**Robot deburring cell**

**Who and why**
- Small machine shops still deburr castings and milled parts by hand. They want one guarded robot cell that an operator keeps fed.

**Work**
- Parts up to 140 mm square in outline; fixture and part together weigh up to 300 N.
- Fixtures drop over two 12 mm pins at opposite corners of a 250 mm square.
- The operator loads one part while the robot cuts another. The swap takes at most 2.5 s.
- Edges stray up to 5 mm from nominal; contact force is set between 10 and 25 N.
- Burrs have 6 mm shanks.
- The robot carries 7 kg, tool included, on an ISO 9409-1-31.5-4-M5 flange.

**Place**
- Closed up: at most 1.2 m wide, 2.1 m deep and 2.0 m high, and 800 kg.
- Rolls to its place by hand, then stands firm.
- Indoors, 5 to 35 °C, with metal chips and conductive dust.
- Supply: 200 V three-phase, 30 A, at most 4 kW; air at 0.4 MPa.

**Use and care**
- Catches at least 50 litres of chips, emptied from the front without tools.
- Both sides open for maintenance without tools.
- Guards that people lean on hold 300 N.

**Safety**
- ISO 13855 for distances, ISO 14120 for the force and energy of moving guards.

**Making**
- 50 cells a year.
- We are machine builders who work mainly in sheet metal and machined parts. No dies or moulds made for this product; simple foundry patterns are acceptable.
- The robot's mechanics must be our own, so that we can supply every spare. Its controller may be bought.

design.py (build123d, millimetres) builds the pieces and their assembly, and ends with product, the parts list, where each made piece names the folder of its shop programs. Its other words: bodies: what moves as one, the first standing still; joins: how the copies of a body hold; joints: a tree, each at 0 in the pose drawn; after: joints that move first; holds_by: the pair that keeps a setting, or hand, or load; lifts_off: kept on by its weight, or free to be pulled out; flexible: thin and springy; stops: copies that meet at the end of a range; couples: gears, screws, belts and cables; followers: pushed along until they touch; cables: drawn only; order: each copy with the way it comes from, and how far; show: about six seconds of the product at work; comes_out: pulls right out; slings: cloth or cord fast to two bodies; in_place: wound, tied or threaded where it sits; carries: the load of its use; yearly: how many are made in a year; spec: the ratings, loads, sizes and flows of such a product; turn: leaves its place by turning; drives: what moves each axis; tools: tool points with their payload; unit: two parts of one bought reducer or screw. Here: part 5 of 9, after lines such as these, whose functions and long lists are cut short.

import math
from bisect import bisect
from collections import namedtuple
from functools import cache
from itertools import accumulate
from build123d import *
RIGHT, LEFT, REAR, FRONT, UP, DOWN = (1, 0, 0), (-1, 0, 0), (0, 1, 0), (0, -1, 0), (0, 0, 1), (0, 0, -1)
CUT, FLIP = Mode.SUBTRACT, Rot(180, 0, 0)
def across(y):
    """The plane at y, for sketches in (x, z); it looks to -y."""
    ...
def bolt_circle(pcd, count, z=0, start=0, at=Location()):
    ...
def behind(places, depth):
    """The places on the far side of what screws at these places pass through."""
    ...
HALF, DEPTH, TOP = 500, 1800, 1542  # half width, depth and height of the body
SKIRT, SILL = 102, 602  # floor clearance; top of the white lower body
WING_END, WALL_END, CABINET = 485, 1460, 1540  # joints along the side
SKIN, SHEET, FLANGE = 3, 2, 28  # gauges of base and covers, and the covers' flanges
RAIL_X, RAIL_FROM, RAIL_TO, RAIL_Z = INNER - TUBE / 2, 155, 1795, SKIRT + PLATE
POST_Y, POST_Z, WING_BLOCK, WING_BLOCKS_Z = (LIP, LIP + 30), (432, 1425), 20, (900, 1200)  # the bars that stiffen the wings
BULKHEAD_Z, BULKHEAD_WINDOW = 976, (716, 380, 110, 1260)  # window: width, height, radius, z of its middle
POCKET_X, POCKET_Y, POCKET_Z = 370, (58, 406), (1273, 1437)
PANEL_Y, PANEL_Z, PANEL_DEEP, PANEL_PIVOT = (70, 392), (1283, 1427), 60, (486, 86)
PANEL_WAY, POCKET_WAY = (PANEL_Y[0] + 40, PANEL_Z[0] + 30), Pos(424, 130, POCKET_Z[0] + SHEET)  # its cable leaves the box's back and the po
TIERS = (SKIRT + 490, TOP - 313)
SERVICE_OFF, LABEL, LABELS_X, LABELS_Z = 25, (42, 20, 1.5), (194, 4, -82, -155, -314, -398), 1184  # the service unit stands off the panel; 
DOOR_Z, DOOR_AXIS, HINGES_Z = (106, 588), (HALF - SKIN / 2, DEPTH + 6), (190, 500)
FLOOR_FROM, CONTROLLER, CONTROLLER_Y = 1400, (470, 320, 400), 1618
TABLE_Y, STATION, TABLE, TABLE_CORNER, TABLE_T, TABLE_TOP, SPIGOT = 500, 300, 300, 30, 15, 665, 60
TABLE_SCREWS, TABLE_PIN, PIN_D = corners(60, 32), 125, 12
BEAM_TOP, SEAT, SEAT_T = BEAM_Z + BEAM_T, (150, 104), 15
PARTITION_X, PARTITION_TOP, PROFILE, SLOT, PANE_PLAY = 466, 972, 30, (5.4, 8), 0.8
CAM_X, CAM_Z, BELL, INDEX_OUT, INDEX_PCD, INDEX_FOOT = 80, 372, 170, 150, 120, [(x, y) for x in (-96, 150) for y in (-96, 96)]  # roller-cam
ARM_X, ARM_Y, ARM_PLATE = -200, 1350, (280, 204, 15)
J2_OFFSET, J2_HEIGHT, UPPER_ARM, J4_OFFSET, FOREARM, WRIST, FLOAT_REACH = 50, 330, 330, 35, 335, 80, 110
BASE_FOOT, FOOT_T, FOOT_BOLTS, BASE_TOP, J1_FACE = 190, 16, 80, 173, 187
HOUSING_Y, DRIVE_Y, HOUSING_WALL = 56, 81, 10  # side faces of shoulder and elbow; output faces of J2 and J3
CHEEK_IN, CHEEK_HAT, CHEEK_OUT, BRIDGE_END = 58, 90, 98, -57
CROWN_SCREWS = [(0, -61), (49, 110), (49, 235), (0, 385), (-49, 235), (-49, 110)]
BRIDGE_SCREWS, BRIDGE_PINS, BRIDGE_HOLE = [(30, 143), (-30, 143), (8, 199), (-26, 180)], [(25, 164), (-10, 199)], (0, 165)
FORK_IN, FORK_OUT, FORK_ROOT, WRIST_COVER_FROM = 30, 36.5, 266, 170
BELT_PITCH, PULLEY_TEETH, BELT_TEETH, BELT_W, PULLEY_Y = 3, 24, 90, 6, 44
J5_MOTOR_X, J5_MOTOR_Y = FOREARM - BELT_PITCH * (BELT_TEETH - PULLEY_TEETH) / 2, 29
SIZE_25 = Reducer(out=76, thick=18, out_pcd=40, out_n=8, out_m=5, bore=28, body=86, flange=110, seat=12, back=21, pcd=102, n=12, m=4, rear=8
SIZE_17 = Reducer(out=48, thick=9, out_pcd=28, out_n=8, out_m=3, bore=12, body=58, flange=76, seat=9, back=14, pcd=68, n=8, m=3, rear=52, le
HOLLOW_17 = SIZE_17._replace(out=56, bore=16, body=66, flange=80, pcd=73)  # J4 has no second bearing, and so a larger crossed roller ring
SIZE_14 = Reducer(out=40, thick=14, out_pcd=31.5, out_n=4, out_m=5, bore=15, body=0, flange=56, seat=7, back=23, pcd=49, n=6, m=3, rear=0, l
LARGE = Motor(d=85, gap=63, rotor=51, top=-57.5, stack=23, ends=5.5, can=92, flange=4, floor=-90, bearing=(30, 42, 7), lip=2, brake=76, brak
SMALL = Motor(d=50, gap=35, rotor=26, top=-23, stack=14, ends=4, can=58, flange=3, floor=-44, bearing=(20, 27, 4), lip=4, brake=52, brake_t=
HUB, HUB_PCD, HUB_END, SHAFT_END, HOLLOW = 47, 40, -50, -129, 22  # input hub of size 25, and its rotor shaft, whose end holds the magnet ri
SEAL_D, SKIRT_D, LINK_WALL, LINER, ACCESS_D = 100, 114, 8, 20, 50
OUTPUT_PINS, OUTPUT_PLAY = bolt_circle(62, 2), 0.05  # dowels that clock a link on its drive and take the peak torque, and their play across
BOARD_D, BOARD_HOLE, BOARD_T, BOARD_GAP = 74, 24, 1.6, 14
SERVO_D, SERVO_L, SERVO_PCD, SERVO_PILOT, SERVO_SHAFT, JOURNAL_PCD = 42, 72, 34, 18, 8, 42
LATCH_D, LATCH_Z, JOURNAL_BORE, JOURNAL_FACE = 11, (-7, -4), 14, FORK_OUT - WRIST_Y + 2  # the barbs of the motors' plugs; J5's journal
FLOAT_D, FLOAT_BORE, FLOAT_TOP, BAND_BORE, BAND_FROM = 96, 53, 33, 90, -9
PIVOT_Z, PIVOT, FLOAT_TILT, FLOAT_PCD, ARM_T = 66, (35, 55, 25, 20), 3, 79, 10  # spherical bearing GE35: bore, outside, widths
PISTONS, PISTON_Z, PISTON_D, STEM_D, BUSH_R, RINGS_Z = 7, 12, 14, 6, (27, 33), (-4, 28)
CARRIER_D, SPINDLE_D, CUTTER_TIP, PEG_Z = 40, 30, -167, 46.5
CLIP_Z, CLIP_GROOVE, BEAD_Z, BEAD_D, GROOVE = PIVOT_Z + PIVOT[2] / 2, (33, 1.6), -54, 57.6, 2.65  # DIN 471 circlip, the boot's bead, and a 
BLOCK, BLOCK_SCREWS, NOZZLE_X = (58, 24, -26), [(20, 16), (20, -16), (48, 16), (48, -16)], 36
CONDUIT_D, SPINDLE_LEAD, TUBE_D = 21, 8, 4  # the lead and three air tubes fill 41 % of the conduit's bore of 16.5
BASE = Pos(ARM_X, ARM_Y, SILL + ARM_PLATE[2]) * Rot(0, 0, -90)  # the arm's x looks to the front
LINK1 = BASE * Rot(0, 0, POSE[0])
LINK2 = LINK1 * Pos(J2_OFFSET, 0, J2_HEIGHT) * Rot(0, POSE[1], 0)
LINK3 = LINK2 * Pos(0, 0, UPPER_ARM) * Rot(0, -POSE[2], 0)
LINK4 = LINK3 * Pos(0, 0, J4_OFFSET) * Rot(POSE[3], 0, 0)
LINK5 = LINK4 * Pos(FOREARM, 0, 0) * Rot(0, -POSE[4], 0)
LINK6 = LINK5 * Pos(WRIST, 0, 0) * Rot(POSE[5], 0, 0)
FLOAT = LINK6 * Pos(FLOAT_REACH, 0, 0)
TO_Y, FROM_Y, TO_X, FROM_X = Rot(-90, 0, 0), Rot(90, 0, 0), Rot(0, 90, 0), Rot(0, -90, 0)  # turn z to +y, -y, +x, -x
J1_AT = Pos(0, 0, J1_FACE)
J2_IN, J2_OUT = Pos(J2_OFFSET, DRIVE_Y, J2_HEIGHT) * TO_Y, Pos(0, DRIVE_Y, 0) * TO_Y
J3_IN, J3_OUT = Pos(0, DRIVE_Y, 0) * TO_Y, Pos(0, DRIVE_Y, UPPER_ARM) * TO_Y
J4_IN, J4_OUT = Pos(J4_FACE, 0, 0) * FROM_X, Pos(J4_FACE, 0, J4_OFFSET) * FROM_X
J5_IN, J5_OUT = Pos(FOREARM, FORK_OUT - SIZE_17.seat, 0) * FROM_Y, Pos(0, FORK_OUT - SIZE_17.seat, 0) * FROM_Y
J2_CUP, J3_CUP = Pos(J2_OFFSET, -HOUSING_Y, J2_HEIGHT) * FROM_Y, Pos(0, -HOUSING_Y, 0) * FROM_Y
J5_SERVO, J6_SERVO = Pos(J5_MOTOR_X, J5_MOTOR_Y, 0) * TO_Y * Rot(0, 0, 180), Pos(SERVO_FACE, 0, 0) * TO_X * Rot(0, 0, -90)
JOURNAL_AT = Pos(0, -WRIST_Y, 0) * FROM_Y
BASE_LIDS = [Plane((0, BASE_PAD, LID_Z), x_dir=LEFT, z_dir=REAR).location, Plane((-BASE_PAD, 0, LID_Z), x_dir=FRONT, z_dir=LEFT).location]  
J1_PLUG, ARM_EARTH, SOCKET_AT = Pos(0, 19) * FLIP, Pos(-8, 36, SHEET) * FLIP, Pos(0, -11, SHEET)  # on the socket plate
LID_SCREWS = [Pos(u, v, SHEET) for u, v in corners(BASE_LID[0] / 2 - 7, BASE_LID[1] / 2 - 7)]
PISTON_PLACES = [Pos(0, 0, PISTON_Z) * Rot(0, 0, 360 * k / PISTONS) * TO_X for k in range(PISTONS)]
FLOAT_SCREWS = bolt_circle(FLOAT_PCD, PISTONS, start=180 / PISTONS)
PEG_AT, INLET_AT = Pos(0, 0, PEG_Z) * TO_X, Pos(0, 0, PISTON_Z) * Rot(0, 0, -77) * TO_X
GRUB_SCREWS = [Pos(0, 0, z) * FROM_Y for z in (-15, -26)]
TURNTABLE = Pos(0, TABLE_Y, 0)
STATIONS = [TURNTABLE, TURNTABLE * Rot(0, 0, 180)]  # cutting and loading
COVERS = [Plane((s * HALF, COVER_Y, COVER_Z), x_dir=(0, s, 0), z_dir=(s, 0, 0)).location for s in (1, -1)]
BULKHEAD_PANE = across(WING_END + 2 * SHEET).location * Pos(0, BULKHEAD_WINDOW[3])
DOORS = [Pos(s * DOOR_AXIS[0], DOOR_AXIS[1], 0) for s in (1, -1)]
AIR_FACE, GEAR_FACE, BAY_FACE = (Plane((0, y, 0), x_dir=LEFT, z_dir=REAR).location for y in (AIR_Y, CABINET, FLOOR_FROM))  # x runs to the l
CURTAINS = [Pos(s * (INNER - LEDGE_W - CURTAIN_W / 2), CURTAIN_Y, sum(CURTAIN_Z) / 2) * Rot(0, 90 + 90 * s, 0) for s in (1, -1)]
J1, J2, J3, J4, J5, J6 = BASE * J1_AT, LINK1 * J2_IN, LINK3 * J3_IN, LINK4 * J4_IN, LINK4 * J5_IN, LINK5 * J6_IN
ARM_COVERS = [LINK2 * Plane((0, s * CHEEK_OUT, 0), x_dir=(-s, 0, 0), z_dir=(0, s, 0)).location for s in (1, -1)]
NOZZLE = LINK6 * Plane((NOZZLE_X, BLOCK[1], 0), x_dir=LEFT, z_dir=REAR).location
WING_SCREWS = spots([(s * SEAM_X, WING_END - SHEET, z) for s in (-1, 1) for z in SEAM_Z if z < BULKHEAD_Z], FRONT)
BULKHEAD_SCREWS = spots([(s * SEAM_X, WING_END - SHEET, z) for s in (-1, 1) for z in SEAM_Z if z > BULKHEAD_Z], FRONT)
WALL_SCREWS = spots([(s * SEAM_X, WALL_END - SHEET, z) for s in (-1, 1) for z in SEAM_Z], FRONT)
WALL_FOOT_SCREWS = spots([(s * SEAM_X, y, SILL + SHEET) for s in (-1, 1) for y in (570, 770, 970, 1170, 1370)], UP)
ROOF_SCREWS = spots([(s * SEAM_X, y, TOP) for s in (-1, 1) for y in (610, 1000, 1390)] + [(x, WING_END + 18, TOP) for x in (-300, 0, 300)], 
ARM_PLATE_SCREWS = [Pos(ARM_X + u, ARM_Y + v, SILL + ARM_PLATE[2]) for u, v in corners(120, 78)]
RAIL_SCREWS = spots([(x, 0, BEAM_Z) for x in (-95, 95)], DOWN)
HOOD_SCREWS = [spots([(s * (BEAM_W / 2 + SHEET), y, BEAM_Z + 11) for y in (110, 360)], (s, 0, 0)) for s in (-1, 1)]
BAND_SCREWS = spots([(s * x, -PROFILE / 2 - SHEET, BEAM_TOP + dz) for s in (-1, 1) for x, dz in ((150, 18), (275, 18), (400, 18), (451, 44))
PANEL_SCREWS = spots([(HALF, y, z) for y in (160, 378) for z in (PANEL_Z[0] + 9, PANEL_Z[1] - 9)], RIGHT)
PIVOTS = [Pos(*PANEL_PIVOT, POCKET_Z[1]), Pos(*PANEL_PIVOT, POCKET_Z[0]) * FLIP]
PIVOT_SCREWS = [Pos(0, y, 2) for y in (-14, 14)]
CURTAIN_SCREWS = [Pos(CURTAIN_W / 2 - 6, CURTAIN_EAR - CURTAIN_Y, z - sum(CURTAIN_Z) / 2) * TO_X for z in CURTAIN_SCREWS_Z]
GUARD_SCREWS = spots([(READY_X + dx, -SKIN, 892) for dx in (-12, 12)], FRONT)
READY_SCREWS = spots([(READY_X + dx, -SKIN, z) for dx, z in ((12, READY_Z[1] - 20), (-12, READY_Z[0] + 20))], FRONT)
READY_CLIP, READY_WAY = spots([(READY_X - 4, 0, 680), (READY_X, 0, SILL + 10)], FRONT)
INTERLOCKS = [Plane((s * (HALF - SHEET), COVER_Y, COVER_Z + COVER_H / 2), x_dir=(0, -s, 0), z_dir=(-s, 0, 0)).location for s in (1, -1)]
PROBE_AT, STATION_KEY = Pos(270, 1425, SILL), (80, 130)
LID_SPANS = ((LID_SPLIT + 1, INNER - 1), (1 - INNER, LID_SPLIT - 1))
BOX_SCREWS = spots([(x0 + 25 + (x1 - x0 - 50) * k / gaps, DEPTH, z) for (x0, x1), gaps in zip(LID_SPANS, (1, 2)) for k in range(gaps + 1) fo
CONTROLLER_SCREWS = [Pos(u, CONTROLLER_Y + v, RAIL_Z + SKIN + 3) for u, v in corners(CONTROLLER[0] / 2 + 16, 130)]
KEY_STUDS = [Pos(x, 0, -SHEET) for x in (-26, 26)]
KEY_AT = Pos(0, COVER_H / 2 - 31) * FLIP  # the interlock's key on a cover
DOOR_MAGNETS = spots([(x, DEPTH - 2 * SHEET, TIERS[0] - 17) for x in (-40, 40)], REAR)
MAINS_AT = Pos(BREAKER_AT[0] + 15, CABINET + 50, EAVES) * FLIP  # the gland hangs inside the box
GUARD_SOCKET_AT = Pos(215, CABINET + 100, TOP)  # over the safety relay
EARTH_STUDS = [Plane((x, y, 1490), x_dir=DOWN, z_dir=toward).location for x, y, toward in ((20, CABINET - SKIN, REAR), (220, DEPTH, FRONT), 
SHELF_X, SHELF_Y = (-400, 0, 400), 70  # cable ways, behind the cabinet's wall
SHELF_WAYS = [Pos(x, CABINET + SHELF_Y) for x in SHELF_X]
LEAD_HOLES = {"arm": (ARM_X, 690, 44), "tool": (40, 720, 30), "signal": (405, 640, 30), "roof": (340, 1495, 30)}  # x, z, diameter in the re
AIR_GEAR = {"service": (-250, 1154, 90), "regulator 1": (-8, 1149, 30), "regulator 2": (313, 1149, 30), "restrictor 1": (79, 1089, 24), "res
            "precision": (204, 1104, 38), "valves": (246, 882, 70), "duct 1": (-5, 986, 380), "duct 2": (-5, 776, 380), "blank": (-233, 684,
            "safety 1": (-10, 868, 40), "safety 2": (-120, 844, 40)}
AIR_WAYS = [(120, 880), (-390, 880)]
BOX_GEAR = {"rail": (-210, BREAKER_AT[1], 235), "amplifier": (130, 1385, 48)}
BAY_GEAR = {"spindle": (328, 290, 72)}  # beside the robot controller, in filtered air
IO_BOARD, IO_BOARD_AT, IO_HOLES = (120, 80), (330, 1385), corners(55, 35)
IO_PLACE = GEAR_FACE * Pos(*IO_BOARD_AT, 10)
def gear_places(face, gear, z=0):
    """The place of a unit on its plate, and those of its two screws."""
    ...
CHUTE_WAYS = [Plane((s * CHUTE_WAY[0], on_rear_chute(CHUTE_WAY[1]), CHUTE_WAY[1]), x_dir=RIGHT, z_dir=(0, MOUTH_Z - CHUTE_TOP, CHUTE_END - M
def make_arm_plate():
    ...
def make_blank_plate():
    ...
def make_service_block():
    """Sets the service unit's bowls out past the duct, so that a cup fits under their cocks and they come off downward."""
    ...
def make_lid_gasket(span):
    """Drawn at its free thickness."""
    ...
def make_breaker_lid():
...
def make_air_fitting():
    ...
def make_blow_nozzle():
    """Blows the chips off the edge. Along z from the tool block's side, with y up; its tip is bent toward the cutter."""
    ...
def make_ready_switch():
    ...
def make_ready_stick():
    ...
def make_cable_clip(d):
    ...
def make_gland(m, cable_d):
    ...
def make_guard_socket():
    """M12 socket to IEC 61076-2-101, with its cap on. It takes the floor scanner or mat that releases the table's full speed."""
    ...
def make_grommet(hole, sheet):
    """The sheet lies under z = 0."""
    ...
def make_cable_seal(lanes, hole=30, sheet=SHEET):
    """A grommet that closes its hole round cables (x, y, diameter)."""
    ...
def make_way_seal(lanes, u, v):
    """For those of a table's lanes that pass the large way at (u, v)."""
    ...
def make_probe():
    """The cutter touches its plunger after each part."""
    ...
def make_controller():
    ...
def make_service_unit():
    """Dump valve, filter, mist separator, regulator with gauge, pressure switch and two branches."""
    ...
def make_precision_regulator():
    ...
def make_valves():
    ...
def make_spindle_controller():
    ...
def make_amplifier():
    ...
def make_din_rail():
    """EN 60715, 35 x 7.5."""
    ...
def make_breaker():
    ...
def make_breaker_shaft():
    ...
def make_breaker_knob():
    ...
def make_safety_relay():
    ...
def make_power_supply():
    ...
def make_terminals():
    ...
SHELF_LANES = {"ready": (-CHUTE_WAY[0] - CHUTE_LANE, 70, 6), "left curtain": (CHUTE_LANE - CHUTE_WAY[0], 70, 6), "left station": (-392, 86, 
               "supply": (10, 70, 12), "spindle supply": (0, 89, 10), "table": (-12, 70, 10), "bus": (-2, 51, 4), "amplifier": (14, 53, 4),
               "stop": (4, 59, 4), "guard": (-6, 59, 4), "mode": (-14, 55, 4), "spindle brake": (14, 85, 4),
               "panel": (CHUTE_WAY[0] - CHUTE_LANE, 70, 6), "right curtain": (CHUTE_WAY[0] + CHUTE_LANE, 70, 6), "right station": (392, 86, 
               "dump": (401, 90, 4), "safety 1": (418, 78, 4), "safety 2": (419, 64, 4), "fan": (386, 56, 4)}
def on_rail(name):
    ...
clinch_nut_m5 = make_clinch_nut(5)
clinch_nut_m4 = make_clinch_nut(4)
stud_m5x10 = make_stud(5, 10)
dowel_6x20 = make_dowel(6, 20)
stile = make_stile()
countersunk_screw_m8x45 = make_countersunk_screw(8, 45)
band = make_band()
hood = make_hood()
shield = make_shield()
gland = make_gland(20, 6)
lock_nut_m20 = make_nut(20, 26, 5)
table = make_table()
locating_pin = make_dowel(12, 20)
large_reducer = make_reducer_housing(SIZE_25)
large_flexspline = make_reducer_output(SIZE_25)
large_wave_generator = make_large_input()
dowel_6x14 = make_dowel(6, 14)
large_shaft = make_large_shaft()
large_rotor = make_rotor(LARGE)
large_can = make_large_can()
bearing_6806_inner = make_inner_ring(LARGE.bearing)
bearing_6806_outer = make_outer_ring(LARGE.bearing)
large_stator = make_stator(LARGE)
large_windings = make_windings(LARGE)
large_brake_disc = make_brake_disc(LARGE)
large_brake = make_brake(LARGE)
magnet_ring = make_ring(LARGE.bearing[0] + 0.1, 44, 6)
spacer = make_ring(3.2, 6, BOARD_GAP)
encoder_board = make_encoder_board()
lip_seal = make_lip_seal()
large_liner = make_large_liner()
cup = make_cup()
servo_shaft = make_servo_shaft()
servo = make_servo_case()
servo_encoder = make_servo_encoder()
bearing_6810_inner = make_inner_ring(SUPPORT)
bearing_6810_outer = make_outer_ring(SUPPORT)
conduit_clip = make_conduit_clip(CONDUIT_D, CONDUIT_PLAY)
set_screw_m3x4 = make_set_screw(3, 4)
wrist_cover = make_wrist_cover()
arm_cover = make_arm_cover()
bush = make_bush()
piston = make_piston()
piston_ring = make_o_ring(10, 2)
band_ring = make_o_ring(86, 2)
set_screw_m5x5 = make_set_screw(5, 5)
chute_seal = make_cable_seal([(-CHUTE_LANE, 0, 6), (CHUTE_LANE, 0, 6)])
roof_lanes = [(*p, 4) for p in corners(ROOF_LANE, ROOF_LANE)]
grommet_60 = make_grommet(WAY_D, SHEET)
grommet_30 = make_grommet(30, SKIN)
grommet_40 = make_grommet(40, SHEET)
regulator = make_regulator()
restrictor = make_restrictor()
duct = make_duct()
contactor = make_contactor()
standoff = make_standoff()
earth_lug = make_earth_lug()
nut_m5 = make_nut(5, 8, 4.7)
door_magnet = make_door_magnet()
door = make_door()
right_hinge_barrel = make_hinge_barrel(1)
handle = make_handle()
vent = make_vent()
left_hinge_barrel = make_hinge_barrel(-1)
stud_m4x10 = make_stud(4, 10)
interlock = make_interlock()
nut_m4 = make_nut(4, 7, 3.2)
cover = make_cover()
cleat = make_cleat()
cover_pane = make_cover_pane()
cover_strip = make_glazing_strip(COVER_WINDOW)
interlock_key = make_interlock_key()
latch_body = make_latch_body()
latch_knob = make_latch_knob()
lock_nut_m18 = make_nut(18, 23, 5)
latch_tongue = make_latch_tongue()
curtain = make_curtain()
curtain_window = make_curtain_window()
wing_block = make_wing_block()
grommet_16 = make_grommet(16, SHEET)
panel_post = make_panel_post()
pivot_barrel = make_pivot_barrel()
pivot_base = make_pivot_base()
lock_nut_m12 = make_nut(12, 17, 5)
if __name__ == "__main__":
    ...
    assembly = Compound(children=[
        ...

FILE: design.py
        TURNTABLE * Plane((-RAIL_HALF, 0, BEAM_TOP + PROFILE / 2), x_dir=REAR, z_dir=RIGHT).location * make_bottom_rail(),  # Bottom rail-1
        *[STATIONS[0] * Pos(RAIL_HALF - 10, y, BEAM_TOP + PROFILE / 2) * TO_X * dowel_6x20 for y in CORNER_PINS],  # Dowel 6x20
        STATIONS[0] * Pos(RAIL_HALF + PROFILE / 2, 0, BEAM_TOP) * Rot(0, 0, 90) * stile,  # Stile-1
        STATIONS[0] * Pos(PARTITION_X, 0, BEAM_TOP + PROFILE / 2) * TO_X * countersunk_screw_m8x45,  # Countersunk screw M8x45-1
        *[STATIONS[1] * Pos(RAIL_HALF - 10, y, BEAM_TOP + PROFILE / 2) * TO_X * dowel_6x20 for y in CORNER_PINS],  # Dowel 6x20
        STATIONS[1] * Pos(RAIL_HALF + PROFILE / 2, 0, BEAM_TOP) * Rot(0, 0, 90) * stile,  # Stile-2

        STATIONS[1] * Pos(PARTITION_X, 0, BEAM_TOP + PROFILE / 2) * TO_X * countersunk_screw_m8x45,  # Countersunk screw M8x45-2
        TURNTABLE * Pos(0, 0, (BEAM_TOP + PARTITION_TOP - PANE_PLAY) / 2) * FROM_Y * make_partition_pane(),  # Partition pane-1
        TURNTABLE * Plane((-RAIL_HALF, 0, PARTITION_TOP - PROFILE / 2), x_dir=FRONT, z_dir=RIGHT).location * make_top_rail(),  # Top rail-1
        STATIONS[0] * Pos(PARTITION_X, 0, PARTITION_TOP - PROFILE / 2) * TO_X * countersunk_screw_m8x45,  # Countersunk screw M8x45-3
        STATIONS[1] * Pos(PARTITION_X, 0, PARTITION_TOP - PROFILE / 2) * TO_X * countersunk_screw_m8x45,  # Countersunk screw M8x45-4
        *[p * Pos(0, -PROFILE / 2 - SHEET / 2) * Rot(0, 0, a) * band for p in STATIONS for a in (0, 180)],  # Band
        *[TURNTABLE * p * make_button_screw(4, 10) for p in BAND_SCREWS],  # Button screw M4x10
        *[TURNTABLE * p * make_button_screw(8, 30) for p in RAIL_SCREWS],  # Button screw M8x30
        *[p * make_cap_screw(8, 35) for p in bolt_circle(INDEX_PCD, 6, BEAM_TOP, 30, TURNTABLE)],  # Cap screw M8x35
        STATIONS[0] * hood,  # Hood-1
        STATIONS[0] * shield,  # Shield-1
        STATIONS[0] * HOOD_GLAND * gland,  # Gland-1
        STATIONS[0] * HOOD_GLAND * Pos(0, 0, -SHEET - 5) * lock_nut_m20,  # Lock nut M20-1
        *[STATIONS[0] * p * make_button_screw(5, 10) for p in HOOD_SCREWS[0]],  # Button screw M5x10
        *[STATIONS[0] * p * make_button_screw(5, 10) for p in HOOD_SCREWS[1]],  # Button screw M5x10
        STATIONS[1] * hood,  # Hood-2
        STATIONS[1] * shield,  # Shield-2
        STATIONS[1] * HOOD_GLAND * gland,  # Gland-2
        STATIONS[1] * HOOD_GLAND * Pos(0, 0, -SHEET - 5) * lock_nut_m20,  # Lock nut M20-2
        *[STATIONS[1] * p * make_button_screw(5, 10) for p in HOOD_SCREWS[0]],  # Button screw M5x10
        *[STATIONS[1] * p * make_button_screw(5, 10) for p in HOOD_SCREWS[1]],  # Button screw M5x10
        *[p * Pos(0, STATION, TABLE_TOP - TABLE_T) * table for p in STATIONS],  # Table
        *[p * Pos(u, STATION + v, TABLE_TOP - 8.5) * make_cap_screw(8, 20) for p in STATIONS for u, v in TABLE_SCREWS],  # Cap screw M8x20
        *[STATIONS[0] * Pos(s * TABLE_PIN, STATION + s * TABLE_PIN, TABLE_TOP - TABLE_T) * locating_pin for s in (-1, 1)],  # Locating pin
        *[STATIONS[1] * Pos(s * TABLE_PIN, STATION + s * TABLE_PIN, TABLE_TOP - TABLE_T) * locating_pin for s in (-1, 1)],  # Locating pin
        Pos(ARM_X, WALL_END, LEAD_HOLES["arm"][1]) * FROM_Y * make_grommet(44, SHEET),  # Grommet 44-1
        Pos(ARM_X, ARM_Y, SILL) * make_arm_plate(),  # Arm plate-1
        *[p * make_cap_screw(10, 25) for p in ARM_PLATE_SCREWS],  # Cap screw M10x25
        PROBE_AT * make_probe(),  # Breakage switch-1
        *[PROBE_AT * Pos(x, 0, 3) * make_cap_screw(5, 12) for x in (-38, 38)],  # Cap screw M5x12
        # Arm: base and shoulder
        BASE * make_arm_base(),  # Arm base-1
        # Drive of J1
        J1 * large_reducer,  # Large reducer-1
        LINK1 * J1_AT * large_flexspline,  # Large flexspline-1
        J1 * large_wave_generator,  # Large wave generator-1
        *[LINK1 * J1_AT * p * Pos(0, 0, -7) * dowel_6x14 for p in OUTPUT_PINS],  # Dowel 6x14
        J1 * large_shaft,  # Large shaft-1
        *[p * make_cap_screw(3, 40) for p in bolt_circle(HUB_PCD, 6, at=J1 * Pos(0, 0, ROTOR_BACK) * FLIP)],  # Cap screw M3x40
        J1 * large_rotor,  # Large rotor-1
        J1 * large_can,  # Large can-1
        J1 * Pos(0, 0, LARGE.floor - LARGE.bearing[2]) * bearing_6806_inner,  # Bearing 6806 inner-1
        J1 * Pos(0, 0, LARGE.floor - LARGE.bearing[2]) * bearing_6806_outer,  # Bearing 6806 outer-1
        J1 * large_stator,  # Large stator-1
        J1 * large_windings,  # Large windings-1
        J1 * large_brake_disc,  # Large brake disc-1
        J1 * large_brake,  # Large brake-1
        J1 * Pos(0, 0, SHAFT_END) * magnet_ring,  # Magnet ring-1
        *[p * spacer for p in bolt_circle(LARGE.pcd, 3, brake_end(LARGE) - BOARD_GAP, at=J1)],  # Spacer
        J1 * Pos(0, 0, BOARD_Z) * encoder_board,  # Encoder board-1
        *[p * make_cap_screw(4, 20) for p in flange_screws(SIZE_25, -SIZE_25.seat, J1)],  # Cap screw M4x20
        LINK1 * make_shoulder(),  # Shoulder-1
        LINK1 * J1_AT * lip_seal,  # Lip seal-1
        *[p * make_cap_screw(5, 16) for p in output_screws(SIZE_25, LINK_WALL, LINK1 * J1_AT)],  # Cap screw M5x16
        LINK1 * J1_AT * large_liner,  # Large liner-1
        LINK1 * make_shoulder_cap(),  # Shoulder cap-1
        # Drive of J2
        J2 * make_reducer_housing(SIZE_25),  # J2 reducer-1
        LINK2 * J2_OUT * make_reducer_output(SIZE_25),  # J2 flexspline-1
        J2 * make_large_input(),  # J2 wave generator-1
        *[LINK2 * J2_OUT * p * Pos(0, 0, -7) * dowel_6x14 for p in OUTPUT_PINS],  # Dowel 6x14
        J2 * large_shaft,  # Large shaft-2
        *[p * make_cap_screw(3, 40) for p in bolt_circle(HUB_PCD, 6, at=J2 * Pos(0, 0, ROTOR_BACK) * FLIP)],  # Cap screw M3x40
        J2 * large_rotor,  # Large rotor-2
        J2 * large_can,  # Large can-2
        J2 * Pos(0, 0, LARGE.floor - LARGE.bearing[2]) * bearing_6806_inner,  # Bearing 6806 inner-2
        J2 * Pos(0, 0, LARGE.floor - LARGE.bearing[2]) * bearing_6806_outer,  # Bearing 6806 outer-2
        J2 * large_stator,  # Large stator-2
        J2 * large_windings,  # Large windings-2
        J2 * large_brake_disc,  # Large brake disc-2
        J2 * large_brake,  # Large brake-2
        J2 * Pos(0, 0, SHAFT_END) * magnet_ring,  # Magnet ring-2
        *[p * spacer for p in bolt_circle(LARGE.pcd, 3, brake_end(LARGE) - BOARD_GAP, at=J2)],  # Spacer
        J2 * Pos(0, 0, BOARD_Z) * encoder_board,  # Encoder board-2
        *[p * make_cap_screw(4, 20) for p in flange_screws(SIZE_25, -SIZE_25.seat, J2)],  # Cap screw M4x20
        LINK1 * J2_CUP * cup,  # Cup-1
        *[p * make_cap_screw(3, 12) for p in bolt_circle(SIZE_25.pcd, 6, 4, at=LINK1 * J2_CUP)],  # Cap screw M3x12
        BASE * BASE_LIDS[0] * make_battery_lid(),  # Battery lid-1
        BASE * BASE_LIDS[0] * make_battery_box(),  # Battery box-1
        *[BASE * BASE_LIDS[0] * Pos(0, v, SHEET) * make_button_screw(3, 8) for v in (-30, 30)],  # Button screw M3x8
        *[BASE * BASE_LIDS[0] * p * make_button_screw(4, 8) for p in LID_SCREWS],  # Button screw M4x8
        BASE * BASE_LIDS[1] * make_socket_plate(),  # Socket plate-1
        BASE * BASE_LIDS[1] * SOCKET_AT * make_arm_socket(),  # Arm socket-1
        BASE * BASE_LIDS[1] * SOCKET_AT * Pos(0, 0, -SHEET - 5) * make_nut(30, 36, 5),  # Lock nut M30-1
        *[BASE * BASE_LIDS[1] * p * make_button_screw(4, 8) for p in LID_SCREWS],  # Button screw M4x8
        # Upper arm
        LINK2 * make_upper_arm(),  # Upper arm-1
        LINK2 * J2_OUT * lip_seal,  # Lip seal-2
        LINK2 * J3_OUT * lip_seal,  # Lip seal-3
        *[LINK2 * p * dowel_6x20 for p in on_bridge(BRIDGE_PINS, BRIDGE_END + 10)],  # Dowel 6x20
        *[p * make_cap_screw(5, 16) for p in output_screws(SIZE_25, LINK_WALL, LINK2 * J2_OUT)],  # Cap screw M5x16
        LINK2 * J2_OUT * large_liner,  # Large liner-2
        # Elbow, forearm and wrist
        LINK3 * make_elbow(),  # Elbow-1
        LINK4 * make_forearm(),  # Forearm-1
        J4 * make_reducer_housing(HOLLOW_17),  # J4 reducer-1
        J4 * make_reducer_seal(HOLLOW_17),  # J4 seal-1
        LINK3 * J4_OUT * make_reducer_output(HOLLOW_17),  # J4 flexspline-1
        J4 * make_hollow_input(),  # J4 wave generator-1
        J4 * make_small_shaft(),  # Small shaft-1
        J4 * make_rotor(SMALL),  # Small rotor-1
        J4 * make_small_can(),  # Small can-1
        J4 * Pos(0, 0, SMALL.floor - SMALL.bearing[2]) * make_inner_ring(SMALL.bearing),  # Bearing 6704 inner-1
        J4 * Pos(0, 0, SMALL.floor - SMALL.bearing[2]) * make_outer_ring(SMALL.bearing),  # Bearing 6704 outer-1
        J4 * make_stator(SMALL),  # Small stator-1
        J4 * make_windings(SMALL),  # Small windings-1
        J4 * make_brake_disc(SMALL),  # Small brake disc-1
        J4 * make_brake(SMALL),  # Small brake-1
        J4 * Pos(0, 0, brake_end(SMALL) - 8) * make_ring(SMALL.bearing[0] + 0.05, 27, 7),  # Small encoder hub-1
        J4 * make_small_encoder(),  # Small encoder-1
        *[p * make_cap_screw(3, 30) for p in bolt_circle(SMALL.pcd, 3, at=J4 * Pos(0, 0, brake_end(SMALL) - 8) * FLIP)],  # Cap screw M3x30
        *[p * make_cap_screw(3, 16) for p in flange_screws(HOLLOW_17, -HOLLOW_17.seat, J4)],  # Cap screw M3x16
        LINK5 * make_wrist(),  # Wrist-1
        J5 * make_reducer_housing(SIZE_17),  # J5 reducer-1
        J5 * make_reducer_seal(SIZE_17),  # J5 seal-1
        LINK5 * J5_OUT * make_reducer_output(SIZE_17),  # J5 flexspline-1
        J5 * make_stub_input(),  # J5 wave generator-1
        *[p * make_cap_screw(3, 10) for p in flange_screws(SIZE_17, at=J5 * Pos(0, 0, -SIZE_17.back) * FLIP)],  # Cap screw M3x10
        *[p * make_cap_screw(3, 8) for p in output_screws(SIZE_17, 3, LINK5 * J5_OUT)],  # Cap screw M3x8
        LINK5 * J6_SERVO * servo_shaft,  # Servo shaft-1
        LINK5 * J6_SERVO * servo,  # Servo-1
        LINK5 * J6_SERVO * servo_encoder,  # Servo encoder-1
        LINK5 * J6_SERVO * make_servo_plate(),  # Servo plate-1
        *[p * make_cap_screw(3, 8) for p in servo_screws(LINK5 * J6_SERVO, 2.8)],  # Cap screw M3x8
        J6 * make_reducer_housing(SIZE_14),  # J6 reducer-1
        J6 * make_reducer_seal(SIZE_14),  # J6 seal-1
        LINK6 * TO_X * make_reducer_output(SIZE_14),  # J6 flexspline-1
        J6 * Rot(0, 0, -90) * make_blind_input(),  # J6 wave generator-1
        *[p * make_cap_screw(3, 30) for p in flange_screws(SIZE_14, -SIZE_14.seat, J6)],  # Cap screw M3x30
        LINK5 * JOURNAL_AT * Pos(0, 0, 1) * bearing_6810_inner,  # Bearing 6810 inner-1
        LINK5 * JOURNAL_AT * Pos(0, 0, 1) * bearing_6810_outer,  # Bearing 6810 outer-1
        LINK5 * JOURNAL_AT * make_journal(),  # Journal-1
        *[p * make_cap_screw(3, 16) for p in bolt_circle(JOURNAL_PCD, 4, JOURNAL_FACE, 45, LINK5 * JOURNAL_AT)],  # Cap screw M3x16
        LINK4 * J5_SERVO * servo_shaft,  # Servo shaft-2
        LINK4 * J5_SERVO * servo,  # Servo-2
        LINK4 * J5_SERVO * servo_encoder,  # Servo encoder-2
        *[p * make_cap_screw(3, 12) for p in servo_screws(LINK4 * J5_SERVO, FORK_OUT - J5_MOTOR_Y)],  # Cap screw M3x12
        PULLEYS[0] * make_pulley(),  # Pulley-1
        PULLEYS[0] * PULLEY_SCREW * set_screw_m3x4,  # Set screw M3x4-1
        PULLEYS[1] * make_pulley(flanged=False),  # Plain pulley-1
        PULLEYS[1] * PULLEY_SCREW * set_screw_m3x4,  # Set screw M3x4-2
        LINK4 * Pos(J5_MOTOR_X, PULLEY_Y, 0) * TO_Y * make_belt(),  # Belt-1
        LINK4 * wrist_cover,  # Wrist cover-1
        *[LINK4 * p * make_cap_screw(3, 12) for p in wrist_cover_screws(WRIST_COVER_SEAT, 1)],  # Cap screw M3x12
        LINK4 * FLIP * wrist_cover,  # Wrist cover-2
        *[LINK4 * FLIP * p * make_cap_screw(3, 12) for p in wrist_cover_screws(WRIST_COVER_SEAT, 1)],  # Cap screw M3x12
        *[p * make_cap_screw(3, 12) for p in output_screws(HOLLOW_17, 6, LINK3 * J4_OUT)],  # Cap screw M3x12
        LINK3 * J4_OUT * make_small_liner(),  # Small liner-1
        LINK3 * make_elbow_cap(),  # Elbow cap-1
        # Drive of J3
        J3 * large_reducer,  # Large reducer-2
        LINK2 * J3_OUT * large_flexspline,  # Large flexspline-2
        J3 * large_wave_generator,  # Large wave generator-2
        *[LINK2 * J3_OUT * p * Pos(0, 0, -7) * dowel_6x14 for p in OUTPUT_PINS],  # Dowel 6x14
        J3 * large_shaft,  # Large shaft-3
        *[p * make_cap_screw(3, 40) for p in bolt_circle(HUB_PCD, 6, at=J3 * Pos(0, 0, ROTOR_BACK) * FLIP)],  # Cap screw M3x40
        J3 * large_rotor,  # Large rotor-3
        J3 * large_can,  # Large can-3
        J3 * Pos(0, 0, LARGE.floor - LARGE.bearing[2]) * bearing_6806_inner,  # Bearing 6806 inner-3
        J3 * Pos(0, 0, LARGE.floor - LARGE.bearing[2]) * bearing_6806_outer,  # Bearing 6806 outer-3
        J3 * large_stator,  # Large stator-3
        J3 * large_windings,  # Large windings-3
        J3 * large_brake_disc,  # Large brake disc-3
        J3 * large_brake,  # Large brake-3
        J3 * Pos(0, 0, SHAFT_END) * magnet_ring,  # Magnet ring-3
        *[p * spacer for p in bolt_circle(LARGE.pcd, 3, brake_end(LARGE) - BOARD_GAP, at=J3)],  # Spacer
        J3 * Pos(0, 0, BOARD_Z) * encoder_board,  # Encoder board-3
        *[p * make_cap_screw(4, 20) for p in flange_screws(SIZE_25, -SIZE_25.seat, J3)],  # Cap screw M4x20
        LINK3 * J3_CUP * cup,  # Cup-2
        *[p * make_cap_screw(3, 12) for p in bolt_circle(SIZE_25.pcd, 6, 4, at=LINK3 * J3_CUP)],  # Cap screw M3x12
        LINK3 * make_conduit_bracket(),  # Conduit bracket-1
        LINK3 * CLAMP_SCREWS[1] * Pos(0, 0, SKIN) * make_cap_screw(5, 10),  # Cap screw M5x10-1
        LINK3 * CONDUIT_CLIP * conduit_clip,  # Conduit clip-1
        LINK3 * CONDUIT_CLIP * Pos(0, 0, 2) * make_cap_screw(5, 12),  # Cap screw M5x12-3
        *[p * make_cap_screw(5, 16) for p in output_screws(SIZE_25, LINK_WALL, LINK2 * J3_OUT)],  # Cap screw M5x16
        LINK2 * J3_OUT * large_liner,  # Large liner-3
        # Second cheek and covers
        LINK2 * make_support_cheek(),  # Support cheek-1
        LINK2 * Pos(0, -DRIVE_Y, 0) * FROM_Y * bearing_6810_inner,  # Bearing 6810 inner-2
        LINK2 * Pos(0, -DRIVE_Y, 0) * FROM_Y * bearing_6810_outer,  # Bearing 6810 outer-2
        LINK2 * Pos(0, -DRIVE_Y, UPPER_ARM) * FROM_Y * bearing_6810_inner,  # Bearing 6810 inner-3
        LINK2 * Pos(0, -DRIVE_Y, UPPER_ARM) * FROM_Y * bearing_6810_outer,  # Bearing 6810 outer-3
        *[LINK2 * p * make_cap_screw(6, 20) for p in on_bridge(BRIDGE_SCREWS, CHEEK_PAD)],  # Cap screw M6x20
        ARM_COVERS[0] * arm_cover,  # Arm cover-1
        *[ARM_COVERS[0] * Pos(u, v, CROWN_SEAT) * make_cap_screw(4, 16) for u, v in CROWN_SCREWS],  # Cap screw M4x16
        ARM_COVERS[1] * arm_cover,  # Arm cover-2
        *[ARM_COVERS[1] * Pos(u, v, CROWN_SEAT) * make_cap_screw(4, 16) for u, v in CROWN_SCREWS],  # Cap screw M4x16
        *[BASE * Pos(u, -FOOT_BOLTS, FOOT_T - 1) * make_cap_screw(10, 25) for u in (-FOOT_BOLTS, FOOT_BOLTS)],  # Cap screw M10x25
        *[BASE * Pos(u, FOOT_BOLTS, FOOT_T - 1) * make_cap_screw(10, 25) for u in (-FOOT_BOLTS, FOOT_BOLTS)],  # Cap screw M10x25
        # Float tool
        LINK6 * make_tool_block(),  # Tool block-1
        LINK6 * TO_X * Pos(-SIZE_14.out_pcd / 2, 0, -5) * make_dowel(5, 10),  # Dowel 5x10-1
        *[p * make_cap_screw(5, 16) for p in output_screws(SIZE_14, 9, LINK6 * TO_X)],  # Cap screw M5x16
        NOZZLE * make_blow_nozzle(),  # Blow nozzle-1
        *[LINK6 * p * Pos(0, 0, 12) * make_cap_screw(4, 20) for p in NOZZLE_SCREWS],  # Cap screw M4x20
        FLOAT * make_float_body(),  # Float body-1
        FLOAT * PISTON_PLACES[0] * bush,  # Bush-1
        FLOAT * PISTON_PLACES[0] * piston,  # Piston-1
        FLOAT * PISTON_PLACES[0] * Pos(0, 0, BUSH_R[1] + 2.9) * piston_ring,  # Piston ring-1
        FLOAT * PISTON_PLACES[1] * bush,  # Bush-2
        FLOAT * PISTON_PLACES[1] * piston,  # Piston-2
        FLOAT * PISTON_PLACES[1] * Pos(0, 0, BUSH_R[1] + 2.9) * piston_ring,  # Piston ring-2
        FLOAT * PISTON_PLACES[2] * bush,  # Bush-3
        FLOAT * PISTON_PLACES[2] * piston,  # Piston-3
        FLOAT * PISTON_PLACES[2] * Pos(0, 0, BUSH_R[1] + 2.9) * piston_ring,  # Piston ring-3
        FLOAT * PISTON_PLACES[3] * bush,  # Bush-4
        FLOAT * PISTON_PLACES[3] * piston,  # Piston-4
        FLOAT * PISTON_PLACES[3] * Pos(0, 0, BUSH_R[1] + 2.9) * piston_ring,  # Piston ring-4
        FLOAT * PISTON_PLACES[4] * bush,  # Bush-5
        FLOAT * PISTON_PLACES[4] * piston,  # Piston-5
        FLOAT * PISTON_PLACES[4] * Pos(0, 0, BUSH_R[1] + 2.9) * piston_ring,  # Piston ring-5
        FLOAT * PISTON_PLACES[5] * bush,  # Bush-6
        FLOAT * PISTON_PLACES[5] * piston,  # Piston-6
        FLOAT * PISTON_PLACES[5] * Pos(0, 0, BUSH_R[1] + 2.9) * piston_ring,  # Piston ring-6
        FLOAT * PISTON_PLACES[6] * bush,  # Bush-7
        FLOAT * PISTON_PLACES[6] * piston,  # Piston-7
        FLOAT * PISTON_PLACES[6] * Pos(0, 0, BUSH_R[1] + 2.9) * piston_ring,  # Piston ring-7
        *[FLOAT * Pos(0, 0, z) * band_ring for z in RINGS_Z],  # Band ring
        FLOAT * make_float_band(),  # Float band-1
        FLOAT * INLET_AT * Pos(0, 0, FLOAT_D / 2) * make_air_fitting(),  # Air fitting-1
        FLOAT * make_float_arm(),  # Float arm-1
        FLOAT * make_float_cap(),  # Float cap-1
        FLOAT * Pos(0, 0, PIVOT_Z) * make_pivot_race(),  # Pivot race-1
        FLOAT * Pos(0, 0, PIVOT_Z) * make_pivot_ball(),  # Pivot ball-1
        FLOAT * make_carrier(),  # Carrier-1
        FLOAT * make_spindle(),  # Spindle-1
        FLOAT * make_spindle_shaft(),  # Spindle shaft-1
        *[FLOAT * p * Pos(0, 0, CARRIER_D / 2) * set_screw_m5x5 for p in GRUB_SCREWS],  # Set screw M5x5
        FLOAT * Pos(0, 0, CLIP_Z) * make_circlip(),  # Circlip-1
        FLOAT * PEG_AT * Pos(0, 0, 16.5) * make_dowel(3, 30),  # Dowel 3x30-1
        *[FLOAT * p * Pos(0, 0, CAP_Z + 7) * make_cap_screw(3, 25) for p in FLOAT_SCREWS],  # Cap screw M3x25
        FLOAT * make_boot(),  # Boot-1
        FLOAT * make_cutter(),  # Cutter-1
        *[LINK6 * Pos(x, y, CAP_Z) * make_cap_screw(5, 20) for x, y in BLOCK_SCREWS],  # Cap screw M5x20
        # Cabinet
        across(WALL_END).location * Pos(*LEAD_HOLES["tool"][:2]) * make_cable_seal([(0, 0, CONDUIT_D)]),  # Conduit seal-1
        across(WALL_END).location * Pos(*LEAD_HOLES["signal"][:2]) * make_cable_seal([(0, 0, 4)]),  # Signal seal-1
        across(WALL_END).location * Pos(*LEAD_HOLES["roof"][:2]) * make_cable_seal(roof_lanes),  # Roof seal-1
        *[p * chute_seal for p in CHUTE_WAYS],  # Chute seal
        *[p * Pos(0, 0, TIERS[0]) * grommet_60 for p in SHELF_WAYS],  # Grommet 60
        SHELF_WAYS[0] * Pos(0, 0, TIERS[1]) * make_way_seal(SHELF_LANES, SHELF_X[0], SHELF_Y),  # Left shelf seal-1
        SHELF_WAYS[1] * Pos(0, 0, TIERS[1]) * make_way_seal(SHELF_LANES, SHELF_X[1], SHELF_Y),  # Middle shelf seal-1
        SHELF_WAYS[2] * Pos(0, 0, TIERS[1]) * make_way_seal(SHELF_LANES, SHELF_X[2], SHELF_Y),  # Right shelf seal-1
        *[GEAR_FACE * Pos(-x, z) * grommet_30 for x, z, _ in (LEAD_HOLES["tool"], LEAD_HOLES["signal"])],  # Grommet 30
        GEAR_FACE * Pos(-LEAD_HOLES["roof"][0], LEAD_HOLES["roof"][1]) * make_cable_seal(roof_lanes, sheet=SKIN),  # Box seal-1
        *[AIR_FACE * Pos(*p) * grommet_40 for p in AIR_WAYS],  # Grommet 40
        Pos(0, CONTROLLER_Y, RAIL_Z + SKIN) * make_controller(),  # Controller-1
        *[p * make_cap_screw(6, 12) for p in CONTROLLER_SCREWS],  # Cap screw M6x12

        gear_places(AIR_FACE, AIR_GEAR["service"])[0] * make_service_block(),  # Service block-1
        gear_places(AIR_FACE, AIR_GEAR["service"])[0] * Pos(0, 0, SERVICE_OFF) * make_service_unit(),  # Service unit-1
        *[p * make_cap_screw(4, 35) for p in gear_places(AIR_FACE, AIR_GEAR["service"], SERVICE_OFF + 2)[1]],  # Cap screw M4x35
        gear_places(AIR_FACE, AIR_GEAR["regulator 1"])[0] * regulator,  # Regulator-1
        *[p * make_button_screw(4, 8) for p in gear_places(AIR_FACE, AIR_GEAR["regulator 1"], 2)[1]],  # Button screw M4x8
        gear_places(AIR_FACE, AIR_GEAR["regulator 2"])[0] * regulator,  # Regulator-2
        *[p * make_button_screw(4, 8) for p in gear_places(AIR_FACE, AIR_GEAR["regulator 2"], 2)[1]],  # Button screw M4x8
        gear_places(AIR_FACE, AIR_GEAR["restrictor 1"])[0] * restrictor,  # Restrictor-1
        *[p * make_button_screw(4, 8) for p in gear_places(AIR_FACE, AIR_GEAR["restrictor 1"], 2)[1]],  # Button screw M4x8
        gear_places(AIR_FACE, AIR_GEAR["restrictor 2"])[0] * restrictor,  # Restrictor-2
        *[p * make_button_screw(4, 8) for p in gear_places(AIR_FACE, AIR_GEAR["restrictor 2"], 2)[1]],  # Button screw M4x8
        gear_places(AIR_FACE, AIR_GEAR["precision"])[0] * make_precision_regulator(),  # Precision regulator-1
        *[p * make_button_screw(4, 8) for p in gear_places(AIR_FACE, AIR_GEAR["precision"], 2)[1]],  # Button screw M4x8
        gear_places(AIR_FACE, AIR_GEAR["valves"])[0] * make_valves(),  # Valves-1
        *[p * make_button_screw(4, 8) for p in gear_places(AIR_FACE, AIR_GEAR["valves"], 2)[1]],  # Button screw M4x8
        gear_places(AIR_FACE, AIR_GEAR["duct 1"])[0] * duct,  # Duct-1
        *[p * make_button_screw(4, 8) for p in gear_places(AIR_FACE, AIR_GEAR["duct 1"], 2)[1]],  # Button screw M4x8
        gear_places(AIR_FACE, AIR_GEAR["duct 2"])[0] * duct,  # Duct-2
        *[p * make_button_screw(4, 8) for p in gear_places(AIR_FACE, AIR_GEAR["duct 2"], 2)[1]],  # Button screw M4x8
        gear_places(BAY_FACE, BAY_GEAR["spindle"])[0] * make_spindle_controller(),  # Spindle controller-1
        *[p * make_button_screw(4, 8) for p in gear_places(BAY_FACE, BAY_GEAR["spindle"], 2)[1]],  # Button screw M4x8
        gear_places(AIR_FACE, AIR_GEAR["blank"])[0] * make_blank_plate(),  # Blank plate-1
        *[p * make_button_screw(4, 8) for p in gear_places(AIR_FACE, AIR_GEAR["blank"], 2)[1]],  # Button screw M4x8
        gear_places(GEAR_FACE, BOX_GEAR["amplifier"])[0] * make_amplifier(),  # Amplifier-1
        *[p * make_button_screw(4, 8) for p in gear_places(GEAR_FACE, BOX_GEAR["amplifier"], 2)[1]],  # Button screw M4x8
        gear_places(GEAR_FACE, BOX_GEAR["rail"])[0] * make_din_rail(),  # DIN rail-1
        on_rail("terminals") * make_terminals(),  # Terminals-1
        on_rail("supply") * make_power_supply(),  # Power supply-1
        on_rail("relay") * make_safety_relay(),  # Safety relay-1
        on_rail("contactor 2") * contactor,  # Contactor-1
        on_rail("contactor 1") * contactor,  # Contactor-2
        on_rail("breaker") * make_breaker(),  # Breaker-1
        on_rail("breaker") * make_breaker_shaft(),  # Breaker shaft-1
        *[p * make_button_screw(4, 8) for p in gear_places(GEAR_FACE, BOX_GEAR["rail"], 1)[1]],  # Button screw M4x8
        *[IO_PLACE * Pos(u, v, -10) * standoff for u, v in IO_HOLES],  # Standoff
        IO_PLACE * make_interface_board(),  # Interface board-1
        *[IO_PLACE * Pos(u, v, BOARD_T) * make_button_screw(3, 6) for u, v in IO_HOLES],  # Button screw M3x6
        MAINS_AT * make_gland(25, 14),  # Mains gland-1
        MAINS_AT * Pos(0, 0, -SHEET - 5) * make_nut(25, 32, 5),  # Lock nut M25-1
        GUARD_SOCKET_AT * make_guard_socket(),  # Guard socket-1
        GUARD_SOCKET_AT * Pos(0, 0, -SHEET - 5) * lock_nut_m20,  # Lock nut M20-3
        EARTH_STUDS[0] * Pos(0, 0, SKIN) * earth_lug,  # Earth lug-1
        EARTH_STUDS[0] * Pos(0, 0, SKIN + 1.5) * nut_m5,  # Nut M5-1
        Location() * make_breaker_lid(),  # Breaker lid-1
        Location() * make_lid_gasket(LID_SPANS[0]),  # Breaker gasket-1
        EARTH_STUDS[1] * stud_m5x10,  # Stud M5x10-2
        EARTH_STUDS[1] * Pos(0, 0, SKIN) * earth_lug,  # Earth lug-2
        EARTH_STUDS[1] * Pos(0, 0, SKIN + 1.5) * nut_m5,  # Nut M5-2
        on_rail("breaker") * Pos(0, 0, DEPTH - CABINET) * make_breaker_knob(),  # Breaker knob-1
        on_rail("breaker") * Pos(0, 0, DEPTH - CABINET - SKIN - 5) * make_nut(22, 28, 5),  # Lock nut M22-1
        Location() * make_control_lid(),  # Control lid-1
        Location() * make_lid_gasket(LID_SPANS[1]),  # Control gasket-1
        EARTH_STUDS[2] * stud_m5x10,  # Stud M5x10-3
        EARTH_STUDS[2] * Pos(0, 0, SKIN) * earth_lug,  # Earth lug-3
        EARTH_STUDS[2] * Pos(0, 0, SKIN + 1.5) * nut_m5,  # Nut M5-3
        *[p * make_button_screw(5, 8) for p in BOX_SCREWS],  # Button screw M5x8
        *[p * door_magnet for p in DOOR_MAGNETS],  # Door magnet
        Pos(0, DEPTH - SHEET / 2) * Rot(0, 0, 0) * FROM_Y * door,  # Door-1
        *[DOORS[0] * Pos(0, 0, z) * right_hinge_barrel for z in HINGES_Z],  # Right hinge barrel
        Pos(DOOR_HANDLE[0], DEPTH, DOOR_HANDLE[1]) * TO_Y * Rot(0, 0, 90) * handle,  # Handle-1
        Pos(DOOR_VENT[0], DEPTH, DOOR_VENT[1]) * TO_Y * vent,  # Vent-1
        Pos(0, DEPTH - SHEET / 2) * Rot(0, 0, 180) * FROM_Y * door,  # Door-2
        *[DOORS[1] * Pos(0, 0, z) * left_hinge_barrel for z in HINGES_Z],  # Left hinge barrel
        Pos(-DOOR_HANDLE[0], DEPTH, DOOR_HANDLE[1]) * TO_Y * Rot(0, 0, 90) * handle,  # Handle-2
        Pos(-DOOR_VENT[0], DEPTH, DOOR_VENT[1]) * TO_Y * vent,  # Vent-2
        # Enclosure
        Location() * make_left_wall(),  # Left wall-1
        *[p * clinch_nut_m5 for p in behind(WING_SCREWS[:2], 2 * SHEET)],  # Clinch nut M5
        *[p * clinch_nut_m5 for p in behind(ROOF_SCREWS[:3], 2 * SHEET)],  # Clinch nut M5
        *[INTERLOCKS[1] * p * stud_m4x10 for p in KEY_STUDS],  # Stud M4x10
        INTERLOCKS[1] * interlock,  # Interlock-1
        *[INTERLOCKS[1] * p * Pos(0, 0, SHEET + 4) * nut_m4 for p in KEY_STUDS],  # Nut M4
        COVERS[1] * cover,  # Cover-1
        COVERS[1] * cleat,  # Cleat-1
        COVERS[1] * cover_pane,  # Cover pane-1
        COVERS[1] * cover_strip,  # Cover strip-1
        *[COVERS[1] * p * handle for p in COVER_HANDLES],  # Handle
        *[COVERS[1] * KEY_AT * p * stud_m4x10 for p in KEY_STUDS],  # Stud M4x10
        COVERS[1] * KEY_AT * interlock_key,  # Interlock key-1
        *[COVERS[1] * KEY_AT * p * Pos(0, 0, SHEET + 4) * nut_m4 for p in KEY_STUDS],  # Nut M4
        COVERS[1] * LATCHES[0] * latch_body,  # Latch body-1
        COVERS[1] * LATCHES[0] * latch_knob,  # Latch knob-1
        COVERS[1] * LATCHES[0] * Pos(0, 0, -SHEET - 5) * lock_nut_m18,  # Lock nut M18-1
        COVERS[1] * LATCHES[1] * latch_body,  # Latch body-2
        COVERS[1] * LATCHES[1] * latch_knob,  # Latch knob-2
        COVERS[1] * LATCHES[1] * Pos(0, 0, -SHEET - 5) * lock_nut_m18,  # Lock nut M18-2
        COVERS[1] * LATCHES[0] * latch_tongue,  # Latch tongue-1
        COVERS[1] * LATCHES[0] * Pos(0, 0, -15.1) * FLIP * make_button_screw(4, 10),  # Button screw M4x10-11
        COVERS[1] * LATCHES[1] * latch_tongue,  # Latch tongue-2
        COVERS[1] * LATCHES[1] * Pos(0, 0, -15.1) * FLIP * make_button_screw(4, 10),  # Button screw M4x10-12
        Location() * make_bulkhead(),  # Bulkhead-1
        *[p * clinch_nut_m5 for p in behind(BULKHEAD_SCREWS, 3 * SHEET)],  # Clinch nut M5
        *[p * clinch_nut_m5 for p in behind(ROOF_SCREWS[6:], 2 * SHEET)],  # Clinch nut M5
        BULKHEAD_PANE * make_bulkhead_pane(),  # Bulkhead pane-1
        BULKHEAD_PANE * make_glazing_strip(BULKHEAD_WINDOW),  # Bulkhead strip-1
        Location() * make_right_wall(),  # Right wall-1
        *[p * clinch_nut_m5 for p in behind(WING_SCREWS[2:], 2 * SHEET)],  # Clinch nut M5
        *[p * clinch_nut_m5 for p in behind(ROOF_SCREWS[3:6], 2 * SHEET)],  # Clinch nut M5
        *[INTERLOCKS[0] * p * stud_m4x10 for p in KEY_STUDS],  # Stud M4x10
        INTERLOCKS[0] * interlock,  # Interlock-2
        *[INTERLOCKS[0] * p * Pos(0, 0, SHEET + 4) * nut_m4 for p in KEY_STUDS],  # Nut M4
        COVERS[0] * cover,  # Cover-2
        COVERS[0] * cleat,  # Cleat-2
        COVERS[0] * cover_pane,  # Cover pane-2
        COVERS[0] * cover_strip,  # Cover strip-2
        *[COVERS[0] * p * handle for p in COVER_HANDLES],  # Handle
        *[COVERS[0] * KEY_AT * p * stud_m4x10 for p in KEY_STUDS],  # Stud M4x10
        COVERS[0] * KEY_AT * interlock_key,  # Interlock key-2
        *[COVERS[0] * KEY_AT * p * Pos(0, 0, SHEET + 4) * nut_m4 for p in KEY_STUDS],  # Nut M4
        COVERS[0] * LATCHES[0] * latch_body,  # Latch body-3
        COVERS[0] * LATCHES[0] * latch_knob,  # Latch knob-3
        COVERS[0] * LATCHES[0] * Pos(0, 0, -SHEET - 5) * lock_nut_m18,  # Lock nut M18-3
        COVERS[0] * LATCHES[1] * latch_body,  # Latch body-4
        COVERS[0] * LATCHES[1] * latch_knob,  # Latch knob-4
        COVERS[0] * LATCHES[1] * Pos(0, 0, -SHEET - 5) * lock_nut_m18,  # Lock nut M18-4
        COVERS[0] * LATCHES[0] * latch_tongue,  # Latch tongue-3
        COVERS[0] * LATCHES[0] * Pos(0, 0, -15.1) * FLIP * make_button_screw(4, 10),  # Button screw M4x10-13
        COVERS[0] * LATCHES[1] * latch_tongue,  # Latch tongue-4
        COVERS[0] * LATCHES[1] * Pos(0, 0, -15.1) * FLIP * make_button_screw(4, 10),  # Button screw M4x10-14
        *[p * make_button_screw(5, 10) for p in WALL_FOOT_SCREWS[:5]],  # Button screw M5x10
        *[p * make_button_screw(5, 10) for p in WALL_FOOT_SCREWS[5:]],  # Button screw M5x10
        *[p * make_button_screw(5, 8) for p in WALL_SCREWS[:5]],  # Button screw M5x8
        *[p * make_button_screw(5, 8) for p in WALL_SCREWS[5:]],  # Button screw M5x8
        CURTAINS[0] * curtain,  # Curtain-1
        CURTAINS[0] * curtain_window,  # Curtain window-1
        *[CURTAINS[0] * p * make_cap_screw(5, 30) for p in CURTAIN_SCREWS],  # Cap screw M5x30
        CURTAINS[1] * curtain,  # Curtain-2
        CURTAINS[1] * curtain_window,  # Curtain window-2
        *[CURTAINS[1] * p * make_cap_screw(5, 30) for p in CURTAIN_SCREWS],  # Cap screw M5x30
        Location() * make_left_rim(),  # Left rim-1
        *[p * clinch_nut_m4 for p in behind(GUARD_SCREWS + READY_SCREWS, SKIN + SHEET) + behind([READY_CLIP], SHEET)],  # Clinch nut M4
        Location() * make_left_wing(),  # Left wing-1
        *[Pos(SHEET - HALF, POST_Y[1] + WING_BLOCK / 2, z) * TO_X * wing_block for z in WING_BLOCKS_Z],  # Wing block
        Location() * make_switch_guard(),  # Switch guard-1
        *[p * make_button_screw(4, 8) for p in GUARD_SCREWS],  # Button screw M4x8
        Location() * make_ready_switch(),  # Ready switch-1
        Location() * make_ready_stick(),  # Ready stick-1
        *[p * Pos(0, 0, 22) * make_cap_screw(4, 30) for p in READY_SCREWS],  # Cap screw M4x30
        READY_CLIP * make_cable_clip(6),  # Cable clip-1
        READY_CLIP * Pos(0, 0, 1.5) * make_button_screw(4, 6),  # Button screw M4x6-1
        READY_WAY * make_grommet(12, SHEET),  # Grommet 12-1
        Location() * make_right_wing(),  # Right wing-1
        *[Pos(HALF - SHEET, POST_Y[1] + WING_BLOCK / 2, z) * FROM_X * wing_block for z in WING_BLOCKS_Z],  # Wing block
        Location() * make_right_rim(),  # Right rim-1
        Location() * make_pocket(),  # Pocket-1
        *[p * clinch_nut_m4 for p in behind([PIVOTS[0] * p for p in PIVOT_SCREWS], SHEET + 2)],  # Clinch nut M4
        *[p * clinch_nut_m4 for p in behind([PIVOTS[1] * p for p in PIVOT_SCREWS], SHEET + 2)],  # Clinch nut M4
        Pos(POCKET_X + SHEET, PANEL_Y[1] - 30, sum(PANEL_Z) / 2) * TO_X * make_panel_stop(),  # Panel stop-1
        POCKET_WAY * grommet_16,  # Grommet 16-1
        Location() * make_panel_box(),  # Panel box-1
        *[p * Pos(0, 0, -SHEET) * panel_post for p in PANEL_SCREWS],  # Panel post
        Pos(HALF - PANEL_DEEP + SHEET, *PANEL_WAY) * TO_X * grommet_16,  # Grommet 16-2
        PIVOTS[0] * pivot_barrel,  # Pivot barrel-1
        PIVOTS[0] * pivot_base,  # Pivot base-1
        *[PIVOTS[0] * p * make_button_screw(4, 8) for p in PIVOT_SCREWS],  # Button screw M4x8
        PIVOTS[0] * Pos(0, 0, -17) * lock_nut_m12,  # Lock nut M12-1
